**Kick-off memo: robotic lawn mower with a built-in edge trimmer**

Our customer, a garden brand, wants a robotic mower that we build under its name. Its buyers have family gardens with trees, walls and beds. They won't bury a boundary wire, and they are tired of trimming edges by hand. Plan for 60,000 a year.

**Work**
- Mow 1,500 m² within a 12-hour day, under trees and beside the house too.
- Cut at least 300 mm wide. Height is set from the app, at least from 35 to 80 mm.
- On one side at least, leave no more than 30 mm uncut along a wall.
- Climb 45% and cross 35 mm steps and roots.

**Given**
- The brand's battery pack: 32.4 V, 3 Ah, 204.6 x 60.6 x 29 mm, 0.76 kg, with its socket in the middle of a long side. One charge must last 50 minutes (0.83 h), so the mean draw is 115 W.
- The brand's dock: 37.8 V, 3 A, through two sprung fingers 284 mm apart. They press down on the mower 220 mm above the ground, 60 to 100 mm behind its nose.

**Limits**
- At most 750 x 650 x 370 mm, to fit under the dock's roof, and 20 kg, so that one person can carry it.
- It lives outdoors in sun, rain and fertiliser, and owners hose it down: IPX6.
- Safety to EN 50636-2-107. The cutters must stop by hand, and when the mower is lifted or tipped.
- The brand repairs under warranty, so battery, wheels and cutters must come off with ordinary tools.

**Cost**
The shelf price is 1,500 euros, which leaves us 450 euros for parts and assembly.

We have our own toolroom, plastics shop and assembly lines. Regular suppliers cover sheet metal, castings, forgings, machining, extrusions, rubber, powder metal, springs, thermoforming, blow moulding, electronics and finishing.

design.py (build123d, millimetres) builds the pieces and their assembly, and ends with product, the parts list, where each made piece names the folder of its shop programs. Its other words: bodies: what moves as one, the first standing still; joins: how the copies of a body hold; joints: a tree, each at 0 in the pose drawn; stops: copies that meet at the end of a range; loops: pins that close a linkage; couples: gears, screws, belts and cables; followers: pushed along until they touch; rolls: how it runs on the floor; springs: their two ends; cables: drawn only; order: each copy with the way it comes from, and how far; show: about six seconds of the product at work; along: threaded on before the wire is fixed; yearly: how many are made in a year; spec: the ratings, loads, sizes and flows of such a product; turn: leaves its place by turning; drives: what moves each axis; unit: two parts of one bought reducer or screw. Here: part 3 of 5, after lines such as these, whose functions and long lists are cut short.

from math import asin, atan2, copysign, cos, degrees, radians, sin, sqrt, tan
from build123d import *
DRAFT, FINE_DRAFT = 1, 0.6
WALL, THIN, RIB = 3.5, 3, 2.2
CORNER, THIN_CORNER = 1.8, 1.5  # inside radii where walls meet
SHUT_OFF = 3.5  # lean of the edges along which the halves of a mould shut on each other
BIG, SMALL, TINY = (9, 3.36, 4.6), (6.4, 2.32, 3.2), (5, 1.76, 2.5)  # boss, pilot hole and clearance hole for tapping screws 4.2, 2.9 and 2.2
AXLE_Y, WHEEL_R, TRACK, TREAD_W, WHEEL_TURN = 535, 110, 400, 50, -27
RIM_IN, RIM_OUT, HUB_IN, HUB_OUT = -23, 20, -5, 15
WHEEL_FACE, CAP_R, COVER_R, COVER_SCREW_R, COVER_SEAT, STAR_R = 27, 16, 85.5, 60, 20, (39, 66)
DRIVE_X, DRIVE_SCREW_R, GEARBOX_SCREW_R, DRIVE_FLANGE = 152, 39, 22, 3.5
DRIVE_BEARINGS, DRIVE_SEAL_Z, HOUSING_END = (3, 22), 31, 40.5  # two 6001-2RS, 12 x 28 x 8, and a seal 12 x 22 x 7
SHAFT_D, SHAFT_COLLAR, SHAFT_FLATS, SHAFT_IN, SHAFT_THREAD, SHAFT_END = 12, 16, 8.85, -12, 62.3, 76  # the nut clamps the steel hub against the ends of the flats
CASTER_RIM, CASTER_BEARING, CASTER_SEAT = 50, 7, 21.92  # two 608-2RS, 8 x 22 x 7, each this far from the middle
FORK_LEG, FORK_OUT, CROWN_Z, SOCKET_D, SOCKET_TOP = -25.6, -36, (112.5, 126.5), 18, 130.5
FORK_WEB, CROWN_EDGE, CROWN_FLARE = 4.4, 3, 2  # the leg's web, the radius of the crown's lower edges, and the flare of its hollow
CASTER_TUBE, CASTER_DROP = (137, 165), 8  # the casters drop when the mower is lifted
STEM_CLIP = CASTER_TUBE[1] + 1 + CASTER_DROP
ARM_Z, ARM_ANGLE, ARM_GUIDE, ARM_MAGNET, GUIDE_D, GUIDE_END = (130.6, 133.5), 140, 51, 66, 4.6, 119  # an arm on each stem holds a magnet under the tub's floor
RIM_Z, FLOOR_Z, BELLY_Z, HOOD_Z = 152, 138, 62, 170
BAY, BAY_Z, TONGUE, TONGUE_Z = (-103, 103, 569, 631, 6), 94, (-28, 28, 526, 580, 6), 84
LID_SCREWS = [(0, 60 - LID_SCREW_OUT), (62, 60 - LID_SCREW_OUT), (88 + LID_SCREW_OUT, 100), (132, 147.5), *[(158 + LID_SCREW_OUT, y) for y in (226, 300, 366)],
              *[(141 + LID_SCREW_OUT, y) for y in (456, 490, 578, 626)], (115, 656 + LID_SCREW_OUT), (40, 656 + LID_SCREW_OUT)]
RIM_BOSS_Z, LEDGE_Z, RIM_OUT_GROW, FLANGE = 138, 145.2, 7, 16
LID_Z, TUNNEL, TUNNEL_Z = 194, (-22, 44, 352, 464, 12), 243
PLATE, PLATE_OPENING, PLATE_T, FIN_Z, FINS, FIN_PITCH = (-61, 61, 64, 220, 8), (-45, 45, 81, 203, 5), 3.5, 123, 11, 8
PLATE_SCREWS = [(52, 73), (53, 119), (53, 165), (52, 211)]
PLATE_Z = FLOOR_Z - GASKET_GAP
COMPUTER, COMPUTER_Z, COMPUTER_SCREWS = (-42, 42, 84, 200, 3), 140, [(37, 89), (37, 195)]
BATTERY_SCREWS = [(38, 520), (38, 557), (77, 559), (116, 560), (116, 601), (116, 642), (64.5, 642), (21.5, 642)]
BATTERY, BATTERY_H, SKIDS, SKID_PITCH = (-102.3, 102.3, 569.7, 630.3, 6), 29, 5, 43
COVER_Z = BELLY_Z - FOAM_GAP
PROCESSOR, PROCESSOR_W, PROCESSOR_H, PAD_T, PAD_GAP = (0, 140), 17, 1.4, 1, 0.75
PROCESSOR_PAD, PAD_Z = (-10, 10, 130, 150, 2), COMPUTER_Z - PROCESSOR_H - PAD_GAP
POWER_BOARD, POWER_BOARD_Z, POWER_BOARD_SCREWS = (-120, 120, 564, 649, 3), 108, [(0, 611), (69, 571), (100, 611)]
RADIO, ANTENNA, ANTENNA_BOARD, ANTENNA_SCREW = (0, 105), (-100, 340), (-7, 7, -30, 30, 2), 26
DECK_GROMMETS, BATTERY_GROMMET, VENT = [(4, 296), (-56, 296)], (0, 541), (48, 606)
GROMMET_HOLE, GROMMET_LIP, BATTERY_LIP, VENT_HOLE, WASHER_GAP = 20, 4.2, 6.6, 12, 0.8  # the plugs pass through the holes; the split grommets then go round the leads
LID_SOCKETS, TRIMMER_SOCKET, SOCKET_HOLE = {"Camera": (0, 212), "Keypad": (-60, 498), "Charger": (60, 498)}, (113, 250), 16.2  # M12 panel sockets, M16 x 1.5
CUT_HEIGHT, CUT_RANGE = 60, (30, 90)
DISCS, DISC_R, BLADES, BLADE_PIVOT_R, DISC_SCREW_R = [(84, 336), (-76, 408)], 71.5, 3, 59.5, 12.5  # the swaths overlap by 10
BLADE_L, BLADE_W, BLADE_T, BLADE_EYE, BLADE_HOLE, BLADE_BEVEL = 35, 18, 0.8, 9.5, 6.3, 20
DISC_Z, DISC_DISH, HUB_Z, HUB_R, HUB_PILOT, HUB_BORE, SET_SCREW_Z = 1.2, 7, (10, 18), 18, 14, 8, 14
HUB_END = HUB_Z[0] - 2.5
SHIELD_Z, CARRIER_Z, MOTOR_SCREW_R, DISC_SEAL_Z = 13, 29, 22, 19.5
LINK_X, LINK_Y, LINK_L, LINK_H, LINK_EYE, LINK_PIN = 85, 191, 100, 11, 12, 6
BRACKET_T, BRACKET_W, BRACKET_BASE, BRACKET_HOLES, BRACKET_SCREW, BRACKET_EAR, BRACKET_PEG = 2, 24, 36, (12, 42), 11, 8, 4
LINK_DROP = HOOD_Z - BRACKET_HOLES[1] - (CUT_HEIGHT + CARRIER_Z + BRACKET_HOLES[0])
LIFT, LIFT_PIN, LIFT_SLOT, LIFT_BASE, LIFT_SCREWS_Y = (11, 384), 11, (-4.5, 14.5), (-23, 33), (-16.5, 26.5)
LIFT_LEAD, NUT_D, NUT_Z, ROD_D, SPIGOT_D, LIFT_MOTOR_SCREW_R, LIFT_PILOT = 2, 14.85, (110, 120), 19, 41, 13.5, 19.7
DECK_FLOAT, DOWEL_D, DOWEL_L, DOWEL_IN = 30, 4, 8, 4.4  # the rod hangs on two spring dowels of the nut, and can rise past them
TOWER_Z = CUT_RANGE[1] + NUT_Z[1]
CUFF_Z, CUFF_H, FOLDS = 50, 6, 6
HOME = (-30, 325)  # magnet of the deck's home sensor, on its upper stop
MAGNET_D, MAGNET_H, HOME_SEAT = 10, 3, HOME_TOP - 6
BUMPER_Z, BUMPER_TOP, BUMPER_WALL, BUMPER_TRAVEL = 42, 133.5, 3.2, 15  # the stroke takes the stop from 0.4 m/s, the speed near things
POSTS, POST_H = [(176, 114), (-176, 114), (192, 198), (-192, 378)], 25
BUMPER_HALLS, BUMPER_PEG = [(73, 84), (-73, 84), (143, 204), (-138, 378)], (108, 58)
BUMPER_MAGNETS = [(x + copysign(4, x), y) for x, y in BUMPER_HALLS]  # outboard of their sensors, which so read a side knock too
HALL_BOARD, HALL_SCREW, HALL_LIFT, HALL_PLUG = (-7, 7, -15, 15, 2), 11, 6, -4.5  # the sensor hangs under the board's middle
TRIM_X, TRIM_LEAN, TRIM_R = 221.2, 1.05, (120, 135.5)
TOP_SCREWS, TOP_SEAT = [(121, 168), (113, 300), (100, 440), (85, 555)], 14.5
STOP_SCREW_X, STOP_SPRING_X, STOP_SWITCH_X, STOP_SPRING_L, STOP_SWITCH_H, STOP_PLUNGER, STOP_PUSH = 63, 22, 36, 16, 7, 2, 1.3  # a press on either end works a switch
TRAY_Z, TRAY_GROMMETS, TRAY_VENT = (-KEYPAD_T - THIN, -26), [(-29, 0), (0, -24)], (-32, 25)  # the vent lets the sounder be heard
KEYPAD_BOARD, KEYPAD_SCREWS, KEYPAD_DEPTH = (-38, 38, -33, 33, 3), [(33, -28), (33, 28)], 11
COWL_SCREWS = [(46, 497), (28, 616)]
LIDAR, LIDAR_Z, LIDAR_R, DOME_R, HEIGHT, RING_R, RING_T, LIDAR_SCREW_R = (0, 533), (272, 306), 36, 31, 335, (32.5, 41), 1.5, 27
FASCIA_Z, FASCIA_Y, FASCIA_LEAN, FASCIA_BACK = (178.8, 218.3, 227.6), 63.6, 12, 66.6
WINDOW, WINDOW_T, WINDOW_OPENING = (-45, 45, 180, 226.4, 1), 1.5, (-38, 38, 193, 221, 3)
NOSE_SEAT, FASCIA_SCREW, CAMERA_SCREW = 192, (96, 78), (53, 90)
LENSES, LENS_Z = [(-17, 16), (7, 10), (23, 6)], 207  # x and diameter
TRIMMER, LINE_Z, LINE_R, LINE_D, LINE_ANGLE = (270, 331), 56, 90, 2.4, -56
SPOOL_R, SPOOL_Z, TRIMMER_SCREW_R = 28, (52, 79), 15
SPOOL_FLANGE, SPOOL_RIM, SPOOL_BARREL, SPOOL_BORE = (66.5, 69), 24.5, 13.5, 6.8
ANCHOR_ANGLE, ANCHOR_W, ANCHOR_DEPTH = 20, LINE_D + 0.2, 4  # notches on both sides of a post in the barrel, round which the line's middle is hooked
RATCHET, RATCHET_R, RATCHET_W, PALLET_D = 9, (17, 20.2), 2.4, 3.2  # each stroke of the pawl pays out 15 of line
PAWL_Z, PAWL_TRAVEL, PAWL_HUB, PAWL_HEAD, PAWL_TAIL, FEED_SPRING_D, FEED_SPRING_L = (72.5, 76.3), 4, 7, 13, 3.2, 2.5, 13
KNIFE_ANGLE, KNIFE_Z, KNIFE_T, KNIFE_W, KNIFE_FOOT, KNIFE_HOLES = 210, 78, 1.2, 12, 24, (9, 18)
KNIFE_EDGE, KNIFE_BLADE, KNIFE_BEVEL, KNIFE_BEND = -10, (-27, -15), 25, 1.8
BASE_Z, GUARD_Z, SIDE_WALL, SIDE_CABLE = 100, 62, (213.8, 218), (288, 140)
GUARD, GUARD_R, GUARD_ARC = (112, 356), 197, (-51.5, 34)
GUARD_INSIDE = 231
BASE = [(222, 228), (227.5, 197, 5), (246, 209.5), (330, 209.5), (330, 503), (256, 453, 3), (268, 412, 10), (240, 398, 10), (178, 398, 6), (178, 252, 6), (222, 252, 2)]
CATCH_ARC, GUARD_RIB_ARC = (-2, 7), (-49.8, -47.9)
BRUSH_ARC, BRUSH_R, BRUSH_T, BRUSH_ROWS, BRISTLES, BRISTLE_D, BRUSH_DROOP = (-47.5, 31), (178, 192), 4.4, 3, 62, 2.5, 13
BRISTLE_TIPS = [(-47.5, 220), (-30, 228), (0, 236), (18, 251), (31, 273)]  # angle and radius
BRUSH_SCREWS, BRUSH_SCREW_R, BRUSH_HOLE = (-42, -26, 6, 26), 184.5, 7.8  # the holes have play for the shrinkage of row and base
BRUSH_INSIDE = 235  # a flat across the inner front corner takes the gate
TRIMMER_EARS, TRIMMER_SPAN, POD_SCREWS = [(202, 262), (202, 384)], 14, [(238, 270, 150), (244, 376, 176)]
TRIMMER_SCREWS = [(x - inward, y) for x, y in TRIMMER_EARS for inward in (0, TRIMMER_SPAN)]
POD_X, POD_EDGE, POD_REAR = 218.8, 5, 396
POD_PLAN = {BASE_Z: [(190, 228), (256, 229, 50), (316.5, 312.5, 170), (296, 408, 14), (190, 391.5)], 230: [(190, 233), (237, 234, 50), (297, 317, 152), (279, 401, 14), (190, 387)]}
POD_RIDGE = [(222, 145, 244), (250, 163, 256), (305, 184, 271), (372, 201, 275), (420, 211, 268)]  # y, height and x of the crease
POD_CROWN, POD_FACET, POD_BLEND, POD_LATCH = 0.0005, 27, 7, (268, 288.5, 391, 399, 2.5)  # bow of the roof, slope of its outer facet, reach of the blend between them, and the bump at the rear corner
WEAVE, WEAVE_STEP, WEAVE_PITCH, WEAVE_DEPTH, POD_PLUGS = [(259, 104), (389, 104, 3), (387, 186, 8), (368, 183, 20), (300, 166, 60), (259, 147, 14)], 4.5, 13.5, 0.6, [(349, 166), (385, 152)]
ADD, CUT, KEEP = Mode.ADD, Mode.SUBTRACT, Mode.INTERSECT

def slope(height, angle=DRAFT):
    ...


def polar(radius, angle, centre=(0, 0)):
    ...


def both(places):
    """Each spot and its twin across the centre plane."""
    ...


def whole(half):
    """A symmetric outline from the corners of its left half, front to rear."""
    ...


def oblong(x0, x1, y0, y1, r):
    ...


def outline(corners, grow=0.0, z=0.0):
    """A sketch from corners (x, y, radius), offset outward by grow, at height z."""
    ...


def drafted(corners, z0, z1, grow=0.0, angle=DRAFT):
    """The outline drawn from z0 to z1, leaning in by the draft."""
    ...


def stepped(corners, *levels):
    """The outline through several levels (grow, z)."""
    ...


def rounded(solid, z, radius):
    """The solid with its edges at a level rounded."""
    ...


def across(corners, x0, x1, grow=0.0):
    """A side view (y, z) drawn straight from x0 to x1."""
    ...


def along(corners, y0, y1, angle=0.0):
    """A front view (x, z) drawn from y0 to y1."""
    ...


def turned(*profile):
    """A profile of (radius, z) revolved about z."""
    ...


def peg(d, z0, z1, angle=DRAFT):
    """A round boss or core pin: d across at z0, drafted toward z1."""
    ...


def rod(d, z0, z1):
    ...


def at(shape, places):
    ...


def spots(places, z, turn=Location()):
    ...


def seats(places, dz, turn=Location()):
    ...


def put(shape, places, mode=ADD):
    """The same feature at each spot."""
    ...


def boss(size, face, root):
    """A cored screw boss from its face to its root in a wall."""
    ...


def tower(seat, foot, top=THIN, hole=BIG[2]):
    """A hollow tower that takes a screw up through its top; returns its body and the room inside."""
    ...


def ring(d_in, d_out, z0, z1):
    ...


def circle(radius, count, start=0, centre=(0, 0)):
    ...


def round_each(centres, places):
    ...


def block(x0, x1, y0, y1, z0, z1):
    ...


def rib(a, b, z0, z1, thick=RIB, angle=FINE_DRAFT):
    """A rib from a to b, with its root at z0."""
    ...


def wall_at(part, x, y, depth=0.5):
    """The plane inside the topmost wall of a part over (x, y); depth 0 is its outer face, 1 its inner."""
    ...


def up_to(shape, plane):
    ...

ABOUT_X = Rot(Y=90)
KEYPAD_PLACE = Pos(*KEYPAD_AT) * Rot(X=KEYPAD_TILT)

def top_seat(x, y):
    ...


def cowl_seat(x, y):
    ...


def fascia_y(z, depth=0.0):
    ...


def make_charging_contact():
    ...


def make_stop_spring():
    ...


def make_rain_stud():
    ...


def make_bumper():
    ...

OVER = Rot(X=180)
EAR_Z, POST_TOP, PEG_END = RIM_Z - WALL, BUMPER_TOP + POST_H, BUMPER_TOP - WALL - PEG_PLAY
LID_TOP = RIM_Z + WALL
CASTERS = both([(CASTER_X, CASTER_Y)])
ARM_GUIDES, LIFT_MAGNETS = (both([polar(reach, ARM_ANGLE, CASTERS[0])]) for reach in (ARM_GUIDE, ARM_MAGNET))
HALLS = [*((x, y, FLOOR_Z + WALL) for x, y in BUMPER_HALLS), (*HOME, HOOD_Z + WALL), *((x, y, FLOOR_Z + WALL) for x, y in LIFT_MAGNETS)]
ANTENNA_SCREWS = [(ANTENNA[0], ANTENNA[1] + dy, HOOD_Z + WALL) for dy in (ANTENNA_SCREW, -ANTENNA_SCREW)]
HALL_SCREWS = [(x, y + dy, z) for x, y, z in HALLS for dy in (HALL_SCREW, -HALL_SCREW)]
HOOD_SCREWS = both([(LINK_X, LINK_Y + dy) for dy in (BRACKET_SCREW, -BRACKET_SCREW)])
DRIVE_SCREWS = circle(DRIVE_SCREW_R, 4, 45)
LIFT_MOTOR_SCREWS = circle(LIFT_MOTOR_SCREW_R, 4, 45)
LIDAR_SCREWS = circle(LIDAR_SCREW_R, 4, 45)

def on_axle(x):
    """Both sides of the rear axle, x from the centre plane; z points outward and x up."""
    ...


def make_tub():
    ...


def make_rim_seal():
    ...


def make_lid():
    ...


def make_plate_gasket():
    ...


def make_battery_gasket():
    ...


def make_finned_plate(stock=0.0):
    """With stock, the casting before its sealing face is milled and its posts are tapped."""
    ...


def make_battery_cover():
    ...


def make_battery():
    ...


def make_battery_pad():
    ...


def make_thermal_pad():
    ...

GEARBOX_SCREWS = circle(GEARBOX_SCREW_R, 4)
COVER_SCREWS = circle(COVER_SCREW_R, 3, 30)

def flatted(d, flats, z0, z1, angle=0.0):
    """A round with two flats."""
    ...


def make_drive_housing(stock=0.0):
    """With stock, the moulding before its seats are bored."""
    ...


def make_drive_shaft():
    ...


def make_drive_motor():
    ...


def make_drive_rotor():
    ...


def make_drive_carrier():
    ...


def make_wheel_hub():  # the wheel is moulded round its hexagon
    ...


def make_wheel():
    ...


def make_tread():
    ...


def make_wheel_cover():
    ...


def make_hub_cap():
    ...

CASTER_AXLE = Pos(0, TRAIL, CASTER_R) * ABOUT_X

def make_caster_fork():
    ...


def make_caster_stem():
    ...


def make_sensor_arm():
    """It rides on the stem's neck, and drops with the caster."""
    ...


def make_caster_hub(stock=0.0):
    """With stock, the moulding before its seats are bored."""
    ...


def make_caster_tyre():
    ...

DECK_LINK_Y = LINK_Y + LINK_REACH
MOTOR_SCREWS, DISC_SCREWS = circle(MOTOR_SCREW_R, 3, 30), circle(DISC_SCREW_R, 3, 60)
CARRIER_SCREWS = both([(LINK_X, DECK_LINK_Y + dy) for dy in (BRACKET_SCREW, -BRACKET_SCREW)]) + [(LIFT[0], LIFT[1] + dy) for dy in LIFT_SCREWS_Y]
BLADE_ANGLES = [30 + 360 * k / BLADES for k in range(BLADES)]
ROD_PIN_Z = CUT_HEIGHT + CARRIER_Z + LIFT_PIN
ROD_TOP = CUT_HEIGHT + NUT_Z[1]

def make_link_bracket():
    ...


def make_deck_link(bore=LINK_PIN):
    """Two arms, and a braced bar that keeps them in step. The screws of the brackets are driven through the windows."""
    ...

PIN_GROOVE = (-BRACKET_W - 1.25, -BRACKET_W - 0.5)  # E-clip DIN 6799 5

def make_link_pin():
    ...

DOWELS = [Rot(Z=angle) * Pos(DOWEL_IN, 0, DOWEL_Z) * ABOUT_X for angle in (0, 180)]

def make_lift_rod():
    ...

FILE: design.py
def bellows_lines():
    """The outer and the inner line of the bellows, from the rod's cuff up to the spigot's."""
    low, small, large = CUT_HEIGHT + CUFF_Z, ROD_D / 2, SPIGOT_D / 2
    folds = [(18 if k % 2 else 26, low + 9.5 + 4 * k) for k in range(2 * FOLDS - 1)]
    outer = [(small + 2.4, low - 1), (small + 2.4, low), (small + 1.6, low), (small + 1.6, low + CUFF_H - 0.5), *folds, (large + 1.6, HOOD_Z - CUFF_H - 1.5), (large + 1.6, HOOD_Z)]
    inner = [(small - 0.1, low - 1), (small - 0.1, low + CUFF_H + 0.6), (23.2, low + 9.9), *((r - 2.4, z) for r, z in folds[1:]), (large, HOOD_Z - CUFF_H - 2.2), (large, HOOD_Z)]
    return outer, inner


def make_bellows():
    outer, inner = bellows_lines()
    with BuildPart() as bellows:
        with BuildSketch(Plane.XZ):
            Polygon(*outer, *reversed(inner), align=None)
        revolve(axis=Axis.Z)
    return bellows.part


def ear_clamp(d):
    with BuildPart() as clamp:
        add([ring(d, d + 1.2, 0, 5), block(-2.5, 2.5, -d / 2 - 2.5, -d / 2 - 0.2, 0, 5)])
    return clamp.part


def make_rod_clamp():
    return ear_clamp(ROD_D + 2.6)


def make_spigot_clamp():
    return ear_clamp(SPIGOT_D + 2.6)


def make_lift_motor():
    seat = TOWER_Z + WALL
    with BuildPart() as case:
        add([block(-16, 16, -15, 31, seat, seat + 22), rod(LIFT_PILOT, TOWER_Z, seat), rod(24.4, 0, 39).moved(Pos(0, 31, seat + 12.3) * Rot(X=-90))])
        add([rod(8.04, TOWER_Z, seat + 18), *at(rod(3, seat, seat + 6), LIFT_MOTOR_SCREWS)], mode=CUT)
    return case.part


def make_lead_screw():
    end = CUT_RANGE[0] + NUT_Z[0]
    with BuildPart() as screw:
        add([rod(8, end, TOWER_Z + WALL + 17.9), rod(10.4, end - 2, end)])  # Tr 8 x 2 with a stop collar
    return screw.part


def make_lift_nut():
    with BuildPart() as nut:
        add(ring(8.04, NUT_D, CUT_HEIGHT + NUT_Z[0], ROD_TOP))
        put(rod(DOWEL_D, 0, DOWEL_L), DOWELS, CUT)
    return nut.part


def make_disc_motor():
    with BuildPart() as case:
        add(turned((5.02, -2), (7, -2), (7, 0), (28, 0), (28, 41), (25, 44), (0, 44), (0, 39), (16, 39), (16, 9), (5.02, 9)))
        put(rod(4, 0, 8), MOTOR_SCREWS, CUT)
    return case.part


DISC_SHAFT_END = HUB_END + 0.5 - CARRIER_Z


def make_disc_rotor():
    shoulder, end = HUB_Z[1] - CARRIER_Z, DISC_SHAFT_END
    with BuildPart() as rotor:
        add(turned((0, end), (3.5, end), (3.99, end + 0.5), (3.99, shoulder), (5, shoulder), (5, 9.1), (15.8, 9.1), (15.8, 38.9), (0, 38.9)))
        add(block(3.4, 5, -4, 4, SET_SCREW_Z - CARRIER_Z - 2.2, SET_SCREW_Z - CARRIER_Z + 2.2), mode=CUT)  # sunk flat for the set screw
        add(rod(4, end, end + 11), mode=CUT)  # M4: the end screw clamps the hub against the shoulder
    return rotor.part


def make_disc_hub():
    low, high = HUB_Z
    with BuildPart() as hub:
        with BuildSketch(Plane.XZ):
            Polygon((HUB_BORE / 2, HUB_END), (HUB_PILOT / 2 - 0.4, HUB_END), (HUB_PILOT / 2, HUB_END + 0.4), (HUB_PILOT / 2, low), (HUB_R, low), (HUB_R, high), (HUB_BORE / 2 + 0.3, high), (HUB_BORE / 2, high - 0.3), align=None)
        revolve(axis=Axis.Z)
        put(rod(4, low, high), DISC_SCREWS, CUT)  # M4
        add(rod(4, 0, HUB_R).moved(Pos(0, 0, SET_SCREW_Z) * ABOUT_X), mode=CUT)  # M4
    return hub.part


def make_blade_disc():
    pivots, pilot = [polar(BLADE_PIVOT_R, a) for a in BLADE_ANGLES], HUB_PILOT / 2 + 0.08
    with BuildPart() as disc:
        with BuildSketch(Plane.XZ):
            Polygon((pilot, DISC_DISH), (24, DISC_DISH), (42, DISC_Z), (DISC_R, DISC_Z), (DISC_R - 0.2, DISC_Z + 6), (DISC_R - 2.2, DISC_Z + 6), (DISC_R - 2.4, DISC_Z + THIN), (42.5, DISC_Z + THIN),
                    (24.5, HUB_Z[0]), (pilot, HUB_Z[0]), align=None)
        revolve(axis=Axis.Z)
        put(peg(10.5, DISC_Z + 1, DISC_Z + 9), pivots)
        put(peg(5.04, DISC_Z, DISC_Z + 7, FINE_DRAFT), pivots, CUT)  # heat-set inserts M4
        put(rod(4.4, 0, HUB_Z[1]), DISC_SCREWS, CUT)
    return disc.part


BLADE = oblong(-BLADE_EYE, BLADE_L - BLADE_EYE, -BLADE_W / 2, BLADE_W / 2, 1)


def make_blade():
    half, bevel = BLADE_W / 2, BLADE_T / tan(radians(BLADE_BEVEL))
    with BuildPart() as blade:
        with BuildSketch():
            add(outline(BLADE))
            Circle(BLADE_HOLE / 2, mode=CUT)
        extrude(amount=BLADE_T)
        add(across([(-half - bevel, -BLADE_T), (half + bevel, -BLADE_T), (half - 2 * bevel, 2 * BLADE_T), (2 * bevel - half, 2 * BLADE_T)], -BLADE_L, BLADE_L), mode=KEEP)
    return blade.part


BLADE_SCREW_SECTION = [(0, 3.6), (3.8, 3.6), (5, 2.4), (5, DISC_Z), (3, DISC_Z), (3, 0), (2, 0), (2, -5.6), (1.6, -6), (0, -6)]  # M4
BLADE_SCREW_KEY, BLADE_SCREW_SOCKET, BLADE_SCREW_NECK = 2.5, (1.8, 3.6), (3.2, -1, 0)


def make_blade_screw():
    with BuildPart() as screw:
        with BuildSketch(Plane.XZ):
            Polygon(*BLADE_SCREW_SECTION, align=None)
        revolve(axis=Axis.Z)
        add(ring(BLADE_SCREW_NECK[0], 5, *BLADE_SCREW_NECK[1:]), mode=CUT)  # thread relief
        with BuildSketch(Plane.XY.offset(BLADE_SCREW_SOCKET[0])):
            RegularPolygon(BLADE_SCREW_KEY / 2, 6, major_radius=False)
        extrude(amount=2, mode=CUT)
    return screw.part


# ---------------------------------------------------------------- trimmer
BRUSH_TOP = BASE_Z - WALL
BRUSH_FOOT = BRUSH_TOP - BRUSH_ROWS * BRUSH_T
BRUSH_BOSSES = [polar(BRUSH_SCREW_R, a, GUARD) for a in BRUSH_SCREWS]
TRIMMER_MOTOR_SCREWS = circle(TRIMMER_SCREW_R, 3, 50)
KNIFE_R = LINE_R + 1 + KNIFE_T  # its outer face
KNIFE_BOSSES = [polar(KNIFE_R - inward, KNIFE_ANGLE, TRIMMER) for inward in KNIFE_HOLES]


def read_off(table, x):
    """The value between two rows of a table."""
    (x0, y0), (x1, y1) = next(((a, b) for a, b in zip(table, table[1:]) if x <= b[0]), table[-2:])
    return y0 + (y1 - y0) * (x - x0) / (x1 - x0)


def round_guard(section, arc, centre=GUARD):
    """A section (radius, z) swept along an arc, as a rule the guard's."""
    return Solid.revolve(Face(Wire.make_polygon([(r, 0, z) for r, z in section])), arc[1] - arc[0], Axis.Z).moved(Pos(*centre) * Rot(Z=arc[0]))


def make_trimmer_base():
    (x0, x1), (y, z) = SIDE_WALL, SIDE_CABLE
    front, rear = BASE[-1][1] + 2, POD_REAR
    wall = [(front - 2, 90), (rear + 2, 90), (rear + 2, 202), (305, 181), (y + 4.5, 177), (y + 4, z - 4, 3), (y - 4, z - 4, 3), (y - 4.5, 174.5), (249, 161, 10), (front - 2, 146)]
    with BuildPart() as base:
        add(drafted(BASE, BRUSH_TOP, BASE_Z, 0, 2) & peg(2 * GUARD_R, BRUSH_TOP, BASE_Z, 10).moved(Pos(*GUARD)))
        add(drafted(oblong(x0 + 0.4, x1, front, rear, 0), BASE_Z - 0.5, 205, 0, FINE_DRAFT) & across(wall, x0, x1 + 1))
        fillet(base.edges(Select.NEW).sort_by(SortBy.LENGTH)[-2:], THIN_CORNER)
        add(block(x1 + 0.1, x1 + 2, rear - 5, rear + 1, BASE_Z, BASE_Z + 2), mode=CUT)  # the pod's rear wall stands here
        catch = round_guard([(GUARD_R - 3, BRUSH_TOP), (GUARD_R + 2, BRUSH_TOP), (GUARD_R + 1.7, BASE_Z + 2.5), (GUARD_R - 2.7, BASE_Z + 2.5)], CATCH_ARC)
        add(catch & drafted([GUARD, *(polar(2 * GUARD_R, a, GUARD) for a in CATCH_ARC)], BRUSH_TOP, BASE_Z + 3, -0.1, 2))
        towers = [(Pos(u, v), *tower(seat, BASE_Z - 2)) for u, v, seat in [*POD_SCREWS, *((*spot, RIM_BOSS_Z) for spot in TRIMMER_SCREWS)]]
        add([body.moved(place) for place, body, _ in towers])
        fillet(base.edges(Select.NEW).filter_by_position(Axis.Z, BASE_Z - 0.01, BASE_Z + 0.01), THIN_CORNER)
        add([room.moved(place) for place, _, room in towers], mode=CUT)
        cradle = round_guard([(4.5, -0.5), (7.2, -0.5), (7.1, 3), (5.4, 3), (4.5, 1.8)], (-70, 70), (0, 0))
        put(cradle, spots(TRIMMER_EARS, RIM_BOSS_Z))  # they stop against the tub's bosses
        put(boss(SMALL, BRUSH_FOOT, BRUSH_TOP + 0.5), BRUSH_BOSSES)
        put(boss(SMALL, KNIFE_Z, BRUSH_TOP + 0.5), KNIFE_BOSSES)
        add(rib(*(polar(KNIFE_R - sum(KNIFE_HOLES) / 2 + way, KNIFE_ANGLE, TRIMMER) for way in (-2.2, 2.2)), BRUSH_TOP + 0.5, KNIFE_Z + 1))
        put(peg(14.2, BASE_Z + 0.1, BRUSH_TOP - 1), [TRIMMER], CUT)
        put(peg(3.5, BASE_Z + 0.1, BRUSH_TOP - 1), round_each([TRIMMER], TRIMMER_MOTOR_SCREWS), CUT)
    return base.part


def make_trimmer_guard():
    inner, wall, outer = BRUSH_R[0], BRUSH_R[1] + 0.3, GUARD_R - 1.4
    flange = BRUSH_FOOT - THIN
    upright = lambda r: [(r, BRUSH_FOOT), (outer, BRUSH_FOOT), (outer - 0.3, BRUSH_TOP), (r + 0.3, BRUSH_TOP)]
    with BuildPart() as guard:
        add(round_guard([(inner, BRUSH_FOOT), (inner, flange), (wall, flange), (wall + 0.4, GUARD_Z), (outer - 0.4, GUARD_Z), (outer, BRUSH_FOOT)], GUARD_ARC))
        fillet(guard.edges().filter_by_position(Axis.Z, flange - 0.01, flange + 0.01).sort_by(SortBy.LENGTH)[-1], THIN_CORNER)
        add([round_guard(upright(wall), arc) for arc in ((GUARD_ARC[0], BRUSH_ARC[0] - 0.3), (BRUSH_ARC[1] + 0.3, GUARD_ARC[1]))])  # the brush lies between them
        add(round_guard([(wall + 1, BRUSH_FOOT), (outer + 3, BRUSH_FOOT), (outer + 2.9, BRUSH_FOOT - 2), (wall + 1, BRUSH_FOOT - 2)], GUARD_RIB_ARC))  # raised to the parting
        plan = [polar(193, GUARD_ARC[0] + 0.3, GUARD), polar(300, GUARD_ARC[0] + 0.3, GUARD), (420, GUARD[1]), polar(300, GUARD_ARC[1] - 0.3, GUARD), polar(150, GUARD_ARC[1] - 0.3, GUARD), (GUARD_INSIDE, 300), (GUARD_INSIDE, 215)]
        add(stepped(plan, (-0.5, GUARD_Z - 1), (0, BRUSH_FOOT), (-0.3, BRUSH_TOP + 1)), mode=KEEP)
        put(rod(SMALL[2], flange - 1, BRUSH_FOOT + 1), BRUSH_BOSSES, CUT)
    return guard.part


def make_brush_row():
    (inner, outer), (first, last), half = BRUSH_R, BRUSH_ARC, BRUSH_T / 2
    angles = [first + 0.6 + (last - first - 1.2) * k / (BRISTLES - 1) for k in range(BRISTLES)]
    with BuildPart() as brush:
        add(round_guard([(inner, -half), (outer, -half), (outer, half), (inner, half)], BRUSH_ARC))
        add([rod(BRISTLE_D, 0, (read_off(BRISTLE_TIPS, a) - outer + 2) / cos(radians(BRUSH_DROOP))).moved(Pos(*polar(outer - 2, a, GUARD)) * Rot(Z=a) * Rot(Y=90 + BRUSH_DROOP)) for a in angles])
        put(peg(BRUSH_HOLE, half, -half), BRUSH_BOSSES, CUT)
        split(bisect_by=Plane.YZ.offset(BRUSH_INSIDE))
    return brush.part


def pod_flanks(wall):
    return Solid.make_loft([outline(corners, -wall, z - wall).outer_wire() for z, corners in POD_PLAN.items()], ruled=True)


def pod_body(wall=0.0):
    sections, inboard, outboard = [], 180, 320
    for y, ridge, crease in POD_RIDGE:
        a, b, c = [Vector(x, y, ridge - wall * 1.1 - POD_CROWN * (x - inboard) * (x - POD_X)) for x in (inboard, POD_X, crease)]
        d = Vector(outboard, y, c.Z - slope(outboard - crease, POD_FACET))
        before, after = (c + (p - c).normalized() * POD_BLEND for p in (b, d))
        roof = Edge.make_bspline([tuple(p) for p in (a, b, before, c, after, (after + d) / 2, d)], [0] * 4 + [4, 5, 6] + [10] * 4, 3)
        sections.append(Wire([roof, *Wire.make_polygon([d, (d.X, y, 80), (a.X, y, 80), a], close=False).edges()]))
    body = (Solid.make_loft(sections) & pod_flanks(wall)).solid()
    roof = max(body.faces(), key=lambda face: face.center().Z * (face.normal_at().Z > 0.7))
    return body.fillet(POD_EDGE - wall, [edge for edge in roof.edges() if edge.center().X > inboard + 20])


def pod_latch(wall=0.0):
    """The bump at the pod's rear corner; with wall, the room inside it."""
    top = Plane((POD_LATCH[0], 0, 205), z_dir=(sin(radians(32)), 0, cos(radians(32))))
    return up_to(drafted(oblong(*POD_LATCH), 120, 210, 0.9 - wall, FINE_DRAFT), top.offset(-wall))


def pod_open_side(inboard=190):
    """All that lies inboard of the edge with which the pod meets the body."""
    return along([(inboard, 90), (POD_X - 0.6, 90), (POD_X + 0.8, 220), (inboard, 220)], 200, 420)


def weave():
    """The relief of the woven panel: stepped bands inside a border, with two plain plugs."""
    (y0, z0), step = WEAVE[0][:2], WEAVE_STEP
    stairs = lambda y: [(y + step * (k // 2), z0 - 1 + step * ((k + 1) // 2)) for k in range(38)]
    starts = [y0 + 1.5 + WEAVE_PITCH * k for k in range(-4, 10)]
    with BuildSketch() as relief:
        add([outline([*stairs(y), *reversed(stairs(y + WEAVE_PITCH / 2))]) for y in starts])
        add(outline(WEAVE, -1), mode=KEEP)
        add(outline(WEAVE).cut(outline(WEAVE, -1.2)))
        with Locations(*POD_PLUGS):
            Circle(7.4)
            Circle(6.2, mode=CUT)
    return [Solid.extrude(Plane.YZ.offset(250) * face, (70, 0, 0)).cut(pod_flanks(WEAVE_DEPTH)) for face in relief.faces()]


def make_trimmer_pod():
    with BuildPart() as pod:
        add(pod_body())
        add(pod_latch())
        add([pod_body(THIN), pod_latch(THIN)], mode=CUT)
        add(pod_open_side(), mode=CUT)
        roofs = [(x, y, z, wall_at(pod.part, x, y)) for x, y, z in POD_SCREWS]
        add([up_to(boss(BIG, z, z + 30).moved(Pos(x, y)), roof) for x, y, z, roof in roofs])
        add(weave(), mode=CUT)
    return pod.part


def make_trimmer_motor():
    with BuildPart() as case:
        add(turned((4.02, -3), (7, -3), (7, 0), (21, 0), (21, 50), (18, 53), (0, 53), (0, 48), (12, 48), (12, 9), (4.02, 9)))
        put(rod(3, 0, 6), TRIMMER_MOTOR_SCREWS, CUT)
    return case.part


SPOOL_FLOOR, SPOOL_ROOF, PALLET_R = SPOOL_Z[0] + 2.5, SPOOL_Z[1] - 2.5, sum(RATCHET_R) / 2
CAP_FOOT_Z = SPOOL_Z[0] + 1.5
CAP_FOOT_R = SPOOL_R - slope(SPOOL_ROOF - CAP_FOOT_Z, SHUT_OFF)  # the mould shuts on this cone in the cap's slots
FEED_SPRING_Z = PAWL_Z[1] - FEED_SPRING_D / 2 - 0.15


def make_trimmer_rotor():
    end = SPOOL_FLOOR + 0.5 - BASE_Z
    with BuildPart() as rotor:
        add([flatted(8, 6.5, end, SPOOL_Z[1] - BASE_Z), rod(8, SPOOL_Z[1] - BASE_Z, 9.1), rod(23.6, 9.1, 47.9)])
        add(rod(4, end, end + 12), mode=CUT)  # M4
    return rotor.part


def make_spool_housing():
    top, low = SPOOL_Z[1], PAWL_Z[0]
    guides = [(PAWL_HEAD + 1.25, 8, 30), *((PAWL_TAIL + 1.25 + 4.4 * k, -15, -30) for k in range(3))]  # the ribs beside the tail also balance the pawl
    with BuildPart() as housing:
        add([peg(2 * SPOOL_R, top, SPOOL_ROOF), peg(2 * SPOOL_BORE - 0.3, low + 1, SPOOL_FLOOR, FINE_DRAFT)])
        add(drafted(oblong(-PAWL_HUB, PAWL_HUB, -PAWL_HUB, PAWL_HUB, 1.5), SPOOL_ROOF, low, 0, FINE_DRAFT))
        add([rib((x, y0), (x, y1), SPOOL_ROOF, low) & peg(2 * SPOOL_R - 5.6, SPOOL_ROOF, low) for x, y0, y1 in both(guides)])  # their ends centre the cap
        add([rib((side * (SPOOL_R - 5), 0), (side * (SPOOL_R - 0.4), 0), SPOOL_ROOF, low, 3.1) for side in (1, -1)])  # they key the cap by its slots
        add(flatted(8.15, 6.65, top, SPOOL_FLOOR, -FINE_DRAFT), mode=CUT)
    return housing.part


def make_spool():  # it turns on the housing's hub as far as the pawl lets it
    (under, face), low, high = SPOOL_FLANGE, SPOOL_FLOOR + 0.2, PAWL_Z[0] - 0.2
    first = 90 - degrees(asin((PALLET_D + RATCHET_W) / 2 / PALLET_R))
    with BuildPart() as spool:
        with BuildSketch(Plane.XZ):
            Polygon((SPOOL_BORE, high), (SPOOL_BORE + 2.2, high), (SPOOL_BORE + 2.3, face), (SPOOL_RIM, face), (SPOOL_RIM - 0.1, under), (SPOOL_BARREL, under), (SPOOL_BARREL - 0.15, low),
                    (SPOOL_BARREL - 1.8, low), (SPOOL_BARREL - 2, under), (SPOOL_BORE + 2.1, under), (SPOOL_BORE + 1.95, low), (SPOOL_BORE + 0.2, low), align=None)
        revolve(axis=Axis.Z)
        add([rib(*(polar(r, first + 360 * k / RATCHET) for r in RATCHET_R), face, high, RATCHET_W) for k in range(RATCHET)])
        notch = drafted(oblong(SPOOL_BARREL - 3.5, SPOOL_BARREL + 1, -ANCHOR_W / 2, ANCHOR_W / 2, 0), low, low + ANCHOR_DEPTH)
        put(notch, [Rot(Z=post + side * ANCHOR_ANGLE) for post in (0, 180) for side in (1, -1)], CUT)  # two posts keep the spool in balance
    return spool.part


def make_feed_pawl():
    """An escapement. The pull of a full line holds it; once the line is worn, its head flies out, and the spring draws it back as the motor stops."""
    low, high = PAWL_Z
    head, tail, frame, pocket = PALLET_R + PALLET_D / 2 + 0.3, -PALLET_R - PAWL_TRAVEL, PAWL_HUB + 3, FEED_SPRING_D / 2 + 0.2
    end = tail - PALLET_D / 2 - 0.3
    half = [(PAWL_TAIL, end, 1.5), (PAWL_TAIL, -frame - PAWL_TRAVEL, 0.5), (frame, -frame - PAWL_TRAVEL, 2), (frame, 4, 0.5), (PAWL_HEAD, 4, 1), (PAWL_HEAD, 16, 2), (4, head, 2)]
    with BuildPart() as pawl:
        add(drafted(whole(half), high, low, 0, FINE_DRAFT))
        add(drafted(oblong(-PAWL_HUB - 0.3, PAWL_HUB + 0.3, -PAWL_HUB - PAWL_TRAVEL, PAWL_HUB, 1), high, low, 0, -FINE_DRAFT), mode=CUT)
        add(drafted(oblong(-pocket, pocket, -PAWL_HUB - FEED_SPRING_L, 0, 0), FEED_SPRING_Z - pocket, high, 0, -FINE_DRAFT), mode=CUT)
        put(peg(PALLET_D, low, SPOOL_FLANGE[1] + 0.5, FINE_DRAFT), [(0, PALLET_R), (0, tail)])
    return pawl.part


def make_feed_spring():
    with BuildPart() as spring:
        add(ring(FEED_SPRING_D - 0.5, FEED_SPRING_D, 0, FEED_SPRING_L))
    return spring.part


def make_spool_cap():
    low, rim = SPOOL_Z[0], SPOOL_ROOF
    with BuildPart() as cap:
        with BuildSketch(Plane.XZ):
            add(outline([(2.2, low), (CAP_FOOT_R - 1.3, low), (CAP_FOOT_R, CAP_FOOT_Z), (SPOOL_R, rim), (SPOOL_R - 2.7, rim), (SPOOL_R - 3.2, SPOOL_FLOOR, THIN_CORNER), (2.2, SPOOL_FLOOR)]))
        revolve(axis=Axis.Z)
        add(drafted(oblong(-40, 40, -1.4, 1.4, 0), SPOOL_FLOOR, rim + 1, 0, -DRAFT), mode=CUT)  # the line's two ends leave here
    return cap.part


def make_trimmer_line():
    with BuildPart() as line:
        add(rounded(ring(2 * SPOOL_BARREL + 0.8, 2 * SPOOL_RIM, SPOOL_FLOOR, SPOOL_FLANGE[0] - 0.2), SPOOL_FLOOR, LINE_D / 2))
        add([rod(LINE_D, side * 22, side * LINE_R).moved(Pos(0, 0, LINE_Z) * ABOUT_X) for side in (1, -1)])
    return line.part


def make_line_knife():  # it cuts the paid-out line to length
    (tip, neck), half, t = KNIFE_BLADE, KNIFE_W / 2, KNIFE_T
    bevel = t / tan(radians(KNIFE_BEVEL))
    with BuildPart() as knife:
        add(across([(tip, 0), (0, 0, KNIFE_BEND + t), (0, KNIFE_FOOT), (-t, KNIFE_FOOT), (-t, t, KNIFE_BEND), (tip, t)], -half, half))
        add(along([(KNIFE_EDGE, t), (KNIFE_EDGE + bevel, 0), (0, 0), (0, t)], tip, neck))
        put(rod(SMALL[2], -2 * t, t), [Pos(0, 0, z) * Rot(X=-90) for z in KNIFE_HOLES], CUT)
    return knife.part


BOARD_T = 1.6


def bare_board(size, screws, hole=3.2):
    with BuildPart() as board:
        with BuildSketch():
            add(outline(oblong(*size)))
            with Locations(*screws):
                Circle(hole / 2, mode=CUT)
        extrude(amount=BOARD_T)
    return board.part

def make_navigation_board():
    return bare_board(COMPUTER, both(COMPUTER_SCREWS))


def make_processor():
    with BuildPart() as chip:
        Box(PROCESSOR_W, PROCESSOR_W, PROCESSOR_H, align=(Align.CENTER, Align.CENTER, Align.MAX))
    return chip.part


def make_power_board():
    return bare_board(POWER_BOARD, both(POWER_BOARD_SCREWS))


def make_keypad_board():
    return bare_board(KEYPAD_BOARD, both(KEYPAD_SCREWS))


def make_hall_board():
    return bare_board(HALL_BOARD, [(0, HALL_SCREW), (0, -HALL_SCREW)], TINY[2])


def make_antenna():
    return bare_board(ANTENNA_BOARD, [(0, ANTENNA_SCREW), (0, -ANTENNA_SCREW)], TINY[2])


def make_lidar_base():
    low, high = LIDAR_Z
    with BuildPart() as base:
        add(rod(2 * LIDAR_R, low, high))
        add([rod(44, high - 14, high), *at(rod(3, low, low + 8), LIDAR_SCREWS)], mode=CUT)
    return base.part


def make_lidar_dome():
    low = LIDAR_Z[1]
    radius = (DOME_R ** 2 + (HEIGHT - low) ** 2) / (2 * (HEIGHT - low))
    with BuildPart() as dome:
        with Locations((0, 0, HEIGHT - radius)):
            Sphere(radius, rotation=(0, 90, 0))
            Sphere(radius - 1.5, rotation=(0, 90, 0), mode=CUT)
        split(bisect_by=Plane.XY.offset(low))
    return dome.part


def make_lidar_scanner():
    with BuildPart() as scanner:
        add([rod(43.9, LIDAR_Z[1] - 13.95, LIDAR_Z[1]), drafted(oblong(-16, 16, -11, 11, 5), LIDAR_Z[1], HEIGHT - 9, 0, 3)])
    return scanner.part


def make_camera():
    x, y = CAMERA_SCREW
    with BuildPart() as camera:
        add([along(oblong(-44, 44, NOSE_SEAT, NOSE_SEAT + 30, 3), 69, y + 10), drafted(oblong(-x - 6, x + 6, y - 6, y + 6, 4), NOSE_SEAT, NOSE_SEAT + THIN, 0, 0)])
        add([turned((0, 1), (d / 2 - 1.5, 1), (d / 2 - 1, 0), (d / 2, 0), (d / 2, 7), (0, 7)).moved(Pos(u, 63, LENS_Z) * Rot(X=-90)) for u, d in LENSES])
        put(rod(BIG[2], NOSE_SEAT, NOSE_SEAT + THIN), both([CAMERA_SCREW]), CUT)
    return camera.part


def make_stop_switch():
    with BuildPart() as switch:
        add(block(-6.5, 6.5, -3, 3, 0, STOP_SWITCH_H))
        add(rod(2.44, 2.5, STOP_SWITCH_H), mode=CUT)
    return switch.part


def make_switch_plunger():
    with BuildPart() as plunger:
        add(rod(2.4, 4, STOP_SWITCH_H + STOP_PLUNGER))
    return plunger.part


# ---------------------------------------------------------------- standard parts
def revolved(*profile):
    with BuildPart() as part:
        with BuildSketch(Plane.XZ):
            Polygon(*profile, align=None)
        revolve(axis=Axis.Z)
    return part.part


def screw(d, length, head, height, crown):
    return revolved((0, -length), (d / 2 - 0.4, -length), (d / 2, 0.5 - length), (d / 2, 0), (head / 2, 0), (head / 2, height - crown), (head / 2 - crown, height), (0, height))


def tapping_screw(d, length):
    return screw(d, length, *{4.2: (8, 3.5, 1.4), 2.9: (5.5, 2.4, 1), 2.2: (4.2, 1.8, 0.7)}[d])


def cap_screw(d, length):  # ISO 4762
    return screw(d, length, {4: 7, 8: 13}[d], d, 0.4)


def button_screw(length):  # ISO 7380 M4
    return screw(4, length, 7.6, 2.2, 1.7)


def pan_screw(length):  # ISO 7045 M3
    return screw(3, length, 5.6, 2.4, 1)


def sleeve(d_in, d_out, height):
    return revolved((d_in / 2, 0), (d_out / 2, 0), (d_out / 2, height), (d_in / 2, height))


def hex_nut(d, flats, height, collar=0.0):
    with BuildPart() as nut:
        with BuildSketch():
            RegularPolygon(flats / 2, 6, major_radius=False)
        extrude(amount=height)
        if collar:
            add(rod(flats - 1, height, height + collar))
        add(rod(d, 0, height + collar), mode=CUT)
    return nut.part


def e_clip(groove, outside, thick):  # DIN 6799
    with BuildPart() as clip:
        with BuildSketch():
            Circle(outside / 2)
            Circle(groove / 2, mode=CUT)
            with Locations((outside / 2, 0)):
                Rectangle(outside, groove * 0.83, mode=CUT)
        extrude(amount=thick)
    return clip.part


def set_screw(d, length):  # ISO 4026
    return revolved((0, -length), (0.39 * d, -length), (d / 2, d / 8 - length), (d / 2, 0), (0, 0))


def make_insert():
    return revolved((2, -6), (2.5, -6), (2.5, 0), (2, 0))


def make_magnet():
    return sleeve(SMALL[2], MAGNET_D, MAGNET_H)


def make_drive_o_ring():
    with BuildPart() as o_ring:
        Torus(28.5, 1)
    return o_ring.part


def shaft_seal(shaft):
    lip = shaft / 2
    return revolved((lip + 1, 0), (11, 0), (11, 7), (9.8, 7), (9.8, 1.5), (lip + 2, 1.5), (lip + 1.5, 6), (lip, 5.5), (lip, 4.5))


def make_caster_bush():
    return revolved((5.01, 0), (9, 0), (9, 1), (6, 1), (6, 7), (5.01, 7))


def make_grommet(bore=GROMMET_LIP):
    r, lip = GROMMET_HOLE / 2 + 0.3, bore / 2
    return revolved((r - 2.5, -2), (r - 0.5, -2), (r + 0.6, -0.6), (r + 0.6, 0), (r, 0), (r, WALL), (r + 1.8, WALL), (r + 1.8, WALL + 1.5), (r - 2.5, WALL + 1.5), (lip, 3.5), (lip, 0))


PLUG_IN, PLUG_CABLE = 4.5, (29, 0, 26)  # how far an M12 plug's nose passes the socket's seat, and where its cable leaves


def make_socket():
    return revolved((0, -19), (3.7, -19), (3.7, -15), (8, -15), (8, 0), (10, 0), (10, 3.6), (9.6, 4), (6, 4), (6, -5), (0, -5))


def make_angled_plug():
    with BuildPart() as plug_body:
        add(turned((0, 0), (6, 0), (6, 8.5), (10, 8.5), (10, 22.5), (0, 22.5)))
        add(turned((0, -9), (9.5, -9), (9.5, 18), (6, PLUG_CABLE[0]), (0, PLUG_CABLE[0])).moved(Pos(0, 0, PLUG_CABLE[2]) * ABOUT_X))
    return plug_body.part


def make_dowel():  # ISO 8752, as fitted; its slot looks down
    r, wall = DOWEL_D / 2, 0.8
    with BuildPart() as dowel:
        add(turned((r - wall, 0), (r - 0.4, 0), (r, 0.75), (r, DOWEL_L - 0.75), (r - 0.4, DOWEL_L), (r - wall, DOWEL_L)))
        add(block(0, r, -0.25, 0.25, 0, DOWEL_L), mode=CUT)
    return dowel.part


def make_vent():
    r, head = VENT_HOLE / 2, WALL + WASHER_GAP
    return revolved((r - 1, -3), (r - 0.3, -3), (r + 0.5, 0), (r, 0), (r, head), (8.5, head), (8.5, head + 4), (7, head + 5.5), (0, head + 5.5), (0, head + 1), (r - 1, head + 1))


def make_post_plate():
    return revolved((2, 0), (7.2, 0), (7.2, 1.5), (3.1, 1.5), (3.1, 5), (0, 5), (0, 4.3), (2, 4.3))


def make_post_rubber():
    return revolved((3.1, 1.5), (7.5, 1.5), (7.5, 2.5), (5, 5), (4.3, POST_H / 2), (5, POST_H - 5), (7.5, POST_H - 2.5), (7.5, POST_H - 1.5), (3.1, POST_H - 1.5), (3.1, POST_H - 5), (0, POST_H - 5), (0, 5), (3.1, 5))


# ---------------------------------------------------------------- where the copies stand
def on(frames, *places):
    """The same places in each of several frames."""
    return [frame * place for frame in frames for place in places]


DRIVES = on_axle(DRIVE_X)
SHAFTS, WHEELS = (on(on_axle(x), Rot(Z=WHEEL_TURN)) for x in (DRIVE_X, TRACK / 2))
TRIMS = on(on_axle(TRIM_X), Rot(Y=-TRIM_LEAN))
FORKS = spots(CASTERS, 0)
SENSOR_ARMS = [place * Rot(Z=angle) for place, angle in zip(FORKS, (ARM_ANGLE, 180 - ARM_ANGLE))]
CASTER_AXLES = on(FORKS, CASTER_AXLE)
CASTER_BEARINGS = on(CASTER_AXLES, Pos(0, 0, CASTER_BEARING), Pos(0, 0, -CASTER_BEARING - 7))
DRIVE_BEARING_PLACES = on(DRIVES, *(Pos(0, 0, z) for z in DRIVE_BEARINGS))
CARRIER_TOP = CUT_HEIGHT + CARRIER_Z
HOOD_PINS = [(x, LINK_Y, HOOD_Z - hole) for hole in BRACKET_HOLES for x in (LINK_X, -LINK_X)]
DECK_PINS = [(x, DECK_LINK_Y, z - LINK_DROP) for x, _, z in HOOD_PINS]
LINK_ANGLE = degrees(asin(LINK_DROP / LINK_L))
PINS = [Pos(x, y, z) * Rot(Y=copysign(90, x)) * Pos(0, 0, BRACKET_W / 2) for x, y, z in [*HOOD_PINS, *DECK_PINS, (*LIFT, ROD_PIN_Z)]]
CLIPS = [*on(PINS[:-1], Pos(0, 0, PIN_GROOVE[0] + 0.02)), PINS[-1] * Pos(0, 0, PIN_GROOVE[0] + 0.02) * Rot(Z=-90)]
LIFT_AXIS, LIDAR_AXIS, SPOOL_AXIS = Pos(*LIFT), Pos(*LIDAR), Pos(*TRIMMER) * Rot(Z=LINE_ANGLE)
DISC_AXES = spots(DISCS, CUT_HEIGHT)
BLADE_PIVOTS = on(DISC_AXES, *(Rot(Z=a) * Pos(BLADE_PIVOT_R, 0) for a in BLADE_ANGLES))
GROMMETS = spots(DECK_GROMMETS, HOOD_Z) + on([KEYPAD_PLACE], *spots(TRAY_GROMMETS, TRAY_Z[1], OVER))
SOCKETS = {**{name: Pos(*spot, LID_Z + WASHER_GAP) * Rot(Z=-90) for name, spot in LID_SOCKETS.items()}, "Trimmer": Pos(*TRIMMER_SOCKET, HOOD_Z - WASHER_GAP) * Rot(Z=90) * OVER}
VENTS = [Pos(*VENT, LID_Z - WALL), KEYPAD_PLACE * Pos(*TRAY_VENT, TRAY_Z[1]) * OVER]
PLUGS = {name: place * Pos(0, 0, -PLUG_IN) for name, place in SOCKETS.items()}
FEED_SPRING = SPOOL_AXIS * Pos(0, -PAWL_HUB, FEED_SPRING_Z) * Rot(X=90)
KNIFE = Pos(*polar(KNIFE_R, KNIFE_ANGLE, TRIMMER), KNIFE_Z) * Rot(Z=KNIFE_ANGLE - 90) * Rot(X=90)
MAGNETS = [*((x, y, BUMPER_TOP - MAGNET_H) for x, y in BUMPER_MAGNETS), (*HOME, CUT_HEIGHT + HOME_SEAT), *((x, y, ARM_Z[1] - MAGNET_H) for x, y in LIFT_MAGNETS)]
WINDOW_Z = (WINDOW[2] + WINDOW[3]) / 2
WINDOW_PLACE = Pos(0, fascia_y(WINDOW_Z), WINDOW_Z) * Rot(X=90 + FASCIA_LEAN) * Pos(0, 0, -WINDOW_T * cos(radians(FASCIA_LEAN)))
TOP_SEATS = [(x, y, top_seat(x, y)) for x, y in both(TOP_SCREWS)]
COWL_SEATS = [(x, y, cowl_seat(x, y)) for x, y in both(COWL_SCREWS)]


if __name__ == "__main__":
    screw_13, screw_16 = tapping_screw(4.2, 13), tapping_screw(4.2, 16)
    tiny_screw, small_screw_9, small_screw_13 = tapping_screw(2.2, 6.5), tapping_screw(2.9, 9.5), tapping_screw(2.9, 13)
    motor_screw, button_screw_8, button_screw_10, button_screw_12, pan_screw_6, pan_screw_8 = cap_screw(4, 10), button_screw(8), button_screw(10), button_screw(12), pan_screw(6), pan_screw(8)
    axle_bolt, lock_nut, small_lock_nut, hub_screw, dowel = cap_screw(8, 60), hex_nut(8, 13, 6.8, 2.4), hex_nut(3, 5.5, 2.4, 1.6), set_screw(4, 8), make_dowel()
    washer_8, washer_4, large_washer, bonded_seal, spacer = sleeve(8.4, 16, 1.6), sleeve(4.3, 9, 0.8), sleeve(5.3, 20, 1.2), sleeve(4.9, 8.6, 1), sleeve(8.2, 12, 2 * CASTER_BEARING)
    inner_6001, outer_6001, inner_608, outer_608 = sleeve(12, 17.1, 8), sleeve(17.2, 28, 8), sleeve(8, 12.5, 7), sleeve(12.6, 22, 7)
    stem_clip, pin_clip, drive_seal, disc_seal = e_clip(8, 16, 1), e_clip(5, 11, 0.7), shaft_seal(SHAFT_D), shaft_seal(10)
    grommet, magnet, insert, o_ring, bush = make_grommet(), make_magnet(), make_insert(), make_drive_o_ring(), make_caster_bush()
    post_plate, post_rubber, switch, plunger, spring = make_post_plate(), make_post_rubber(), make_stop_switch(), make_switch_plunger(), make_stop_spring()
    housing, shaft, drive_motor, drive_rotor, drive_carrier = make_drive_housing(), make_drive_shaft(), make_drive_motor(), make_drive_rotor(), make_drive_carrier()
    wheel, tread, wheel_cover, hub_cap = make_wheel(), make_tread(), make_wheel_cover(), make_hub_cap()
    fork, stem, caster_hub, tyre = make_caster_fork(), make_caster_stem(), make_caster_hub(), make_caster_tyre()
    bracket, link, pin, disc_motor, disc_rotor = make_link_bracket(), make_deck_link(), make_link_pin(), make_disc_motor(), make_disc_rotor()
    hub, disc, blade, blade_screw, brush = make_disc_hub(), make_blade_disc(), make_blade(), make_blade_screw(), make_brush_row()
    hall_board, contact, stud, wheel_hub, sensor_arm = make_hall_board(), make_charging_contact(), make_rain_stud(), make_wheel_hub(), make_sensor_arm()
    end_washer, socket_seal, socket_nut, vent, vent_seal = sleeve(4.3, 12, 1), sleeve(16, 20, 1), hex_nut(16, 19, 3), make_vent(), sleeve(VENT_HOLE, 17, 1)
    assembly = Compound(children=[
        make_tub(),  # Tub-1
        make_rim_seal(),  # Rim seal-1
        make_lid(),  # Lid-1
        *[place * screw_13 for place in spots(both(LID_SCREWS), LID_TOP)],  # Lid screw
        *[place * grommet for place in GROMMETS],  # Grommet
        Pos(*BATTERY_GROMMET, TONGUE_Z) * make_grommet(BATTERY_LIP),  # Battery grommet-1
        SOCKETS["Camera"] * make_socket(),  # Camera socket-1
        SOCKETS["Keypad"] * make_socket(),  # Keypad socket-1
        SOCKETS["Charger"] * make_socket(),  # Charger socket-1
        SOCKETS["Trimmer"] * make_socket(),  # Trimmer socket-1
        *[place * socket_seal for place in on(SOCKETS.values(), Pos(0, 0, -WASHER_GAP - 0.1))],  # Socket seal
        *[place * socket_nut for place in on(SOCKETS.values(), Pos(0, 0, -WASHER_GAP - WALL) * OVER)],  # Socket nut
        PLUGS["Camera"] * make_angled_plug(),  # Camera plug-1
        PLUGS["Keypad"] * make_angled_plug(),  # Keypad plug-1
        PLUGS["Charger"] * make_angled_plug(),  # Charger plug-1
        PLUGS["Trimmer"] * make_angled_plug(),  # Trimmer plug-1
        *[place * vent for place in VENTS],  # Vent
        *[place * vent_seal for place in on(VENTS, Pos(0, 0, WALL - 0.1))],  # Vent seal
        make_finned_plate(),  # Finned plate-1
        Pos(0, 0, PLATE_Z) * make_plate_gasket(),  # Plate gasket-1
        *[place * screw_13 for place in spots(both(PLATE_SCREWS), PLATE_Z - PLATE_T, OVER)],  # Plate screw
        Pos(0, 0, PAD_Z) * make_thermal_pad(),  # Thermal pad-1
        Pos(*PROCESSOR, COMPUTER_Z) * make_processor(),  # Processor-1
        Pos(0, 0, COMPUTER_Z) * make_navigation_board(),  # Navigation board-1
        *[place * pan_screw_6 for place in spots(both(COMPUTER_SCREWS), COMPUTER_Z + BOARD_T)],  # Navigation board screw
        Pos(0, 0, POWER_BOARD_Z) * make_power_board(),  # Power board-1
        *[place * small_screw_9 for place in spots(both(POWER_BOARD_SCREWS), POWER_BOARD_Z + BOARD_T)],  # Power board screw
        *[place * hall_board for place in seats(HALLS, HALL_LIFT)],  # Hall board
        *[place * tiny_screw for place in seats(HALL_SCREWS, HALL_LIFT + BOARD_T)],  # Hall board screw
        Pos(*ANTENNA, HOOD_Z + WALL + HALL_LIFT) * make_antenna(),  # Antenna-1
        *[place * tiny_screw for place in seats(ANTENNA_SCREWS, HALL_LIFT + BOARD_T)],  # Antenna screw
        make_battery(),  # Battery-1
        Pos(0, 0, COVER_Z + BATTERY_H) * make_battery_pad(),  # Battery pad-1
        Pos(0, 0, COVER_Z) * make_battery_gasket(),  # Battery gasket-1
        make_battery_cover(),  # Battery cover-1
        *[place * screw_16 for place in spots(both(BATTERY_SCREWS), COVER_Z - THIN, OVER)],  # Battery screw
        *[place * housing for place in DRIVES],  # Drive housing
        *[place * o_ring for place in on(DRIVES, Pos(0, 0, 0.75))],  # Drive O-ring
        *[place * drive_seal for place in on(DRIVES, Pos(0, 0, DRIVE_SEAL_Z))],  # Drive seal
        *[place * outer_6001 for place in DRIVE_BEARING_PLACES],  # Drive bearing outer ring
        *[place * inner_6001 for place in DRIVE_BEARING_PLACES],  # Drive bearing inner ring
        *[place * shaft for place in SHAFTS],  # Drive shaft
        *[place * drive_motor for place in DRIVES],  # Drive motor
        *[place * drive_rotor for place in DRIVES],  # Drive rotor
        *[place * drive_carrier for place in SHAFTS],  # Drive carrier
        *[place * bonded_seal for place in on(DRIVES, *spots(GEARBOX_SCREWS, DRIVE_FLANGE))],  # Screw seal
        *[place * motor_screw for place in on(DRIVES, *spots(GEARBOX_SCREWS, DRIVE_FLANGE + 1))],  # Gearbox screw
        *[place * screw_13 for place in on(DRIVES, *spots(DRIVE_SCREWS, DRIVE_FLANGE))],  # Drive screw
        *[place * wheel_hub for place in WHEELS],  # Wheel hub
        *[place * wheel for place in WHEELS],  # Wheel
        *[place * tread for place in WHEELS],  # Tread
        *[place * wheel_cover for place in WHEELS],  # Wheel cover
        *[place * small_screw_9 for place in on(WHEELS, *spots(COVER_SCREWS, COVER_SEAT - THIN, OVER))],  # Wheel cover screw
        *[place * washer_8 for place in on(WHEELS, Pos(0, 0, HUB_OUT))],  # Wheel washer
        *[place * lock_nut for place in on(WHEELS, Pos(0, 0, HUB_OUT + 1.6))],  # Wheel nut
        *[place * hub_cap for place in WHEELS],  # Hub cap
        *[place * bush for place in on(FORKS, Pos(0, 0, CASTER_TUBE[0] - 1), Pos(0, 0, CASTER_TUBE[1] + 1) * OVER)],  # Caster bush
        *[place * stem for place in FORKS],  # Caster stem
        *[place * stem_clip for place in on(FORKS, Pos(0, 0, STEM_CLIP))],  # Stem clip
        *[place * sensor_arm for place in SENSOR_ARMS],  # Sensor arm
        *[place * fork for place in FORKS],  # Caster fork
        *[place * caster_hub for place in CASTER_AXLES],  # Caster hub
        *[place * tyre for place in CASTER_AXLES],  # Caster tyre
        *[place * outer_608 for place in CASTER_BEARINGS],  # Caster bearing outer ring
        *[place * inner_608 for place in CASTER_BEARINGS],  # Caster bearing inner ring
        *[place * spacer for place in on(CASTER_AXLES, Pos(0, 0, -CASTER_BEARING))],  # Caster spacer
        *[place * axle_bolt for place in on(CASTER_AXLES, Pos(0, 0, CASTER_BEARING + 7))],  # Caster bolt
        *[place * washer_8 for place in on(CASTER_AXLES, Pos(0, 0, FORK_LEG - FORK_WEB) * OVER)],  # Caster washer
        *[place * lock_nut for place in on(CASTER_AXLES, Pos(0, 0, FORK_LEG - FORK_WEB - 1.6) * OVER)],  # Caster nut
        make_bumper(),  # Bumper-1
        *[place * magnet for place in seats(MAGNETS, 0)],  # Magnet
        *[place * small_screw_9 for place in seats(MAGNETS, MAGNET_H)],  # Magnet screw
        *[place * post_plate for place in spots(POSTS, BUMPER_TOP) + spots(POSTS, POST_TOP, OVER)],  # Post plate
        *[place * post_rubber for place in spots(POSTS, BUMPER_TOP)],  # Post rubber
        *[place * washer_4 for place in spots(POSTS, BUMPER_TOP - WALL, OVER) + spots(POSTS, POST_TOP + WALL)],  # Post washer
        *[place * button_screw_8 for place in spots(POSTS, BUMPER_TOP - WALL - 0.8, OVER) + spots(POSTS, POST_TOP + WALL + 0.8)],  # Post screw
        *[place * large_washer for place in spots(both([BUMPER_PEG]), PEG_END, OVER)],  # Peg washer
        *[place * screw_13 for place in spots(both([BUMPER_PEG]), PEG_END - 1.2, OVER)],  # Peg screw
        *[place * bracket for place in spots(HOOD_PINS[:2], HOOD_Z, OVER) + spots(DECK_PINS[:2], CARRIER_TOP)],  # Link bracket
        *[place * screw_13 for place in spots(HOOD_SCREWS, HOOD_Z - BRACKET_T, OVER) + spots(CARRIER_SCREWS, CARRIER_TOP + BRACKET_T)],  # Bracket screw
        *[Pos(0, LINK_Y, HOOD_Z - hole) * Rot(X=-LINK_ANGLE) * link for hole in BRACKET_HOLES],  # Deck link
        *[place * pin for place in PINS],  # Link pin
        *[place * pin_clip for place in CLIPS],  # Pin clip
        LIFT_AXIS * make_lift_motor(),  # Lift motor-1
        LIFT_AXIS * make_lead_screw(),  # Lead screw-1
        LIFT_AXIS * make_lift_nut(),  # Lift nut-1
        *[place * pan_screw_8 for place in on([LIFT_AXIS], *spots(LIFT_MOTOR_SCREWS, TOWER_Z, OVER))],  # Lift motor screw
        LIFT_AXIS * make_lift_rod(),  # Lift rod-1
        *[place * dowel for place in on([LIFT_AXIS], *DOWELS)],  # Nut dowel
        LIFT_AXIS * make_bellows(),  # Bellows-1
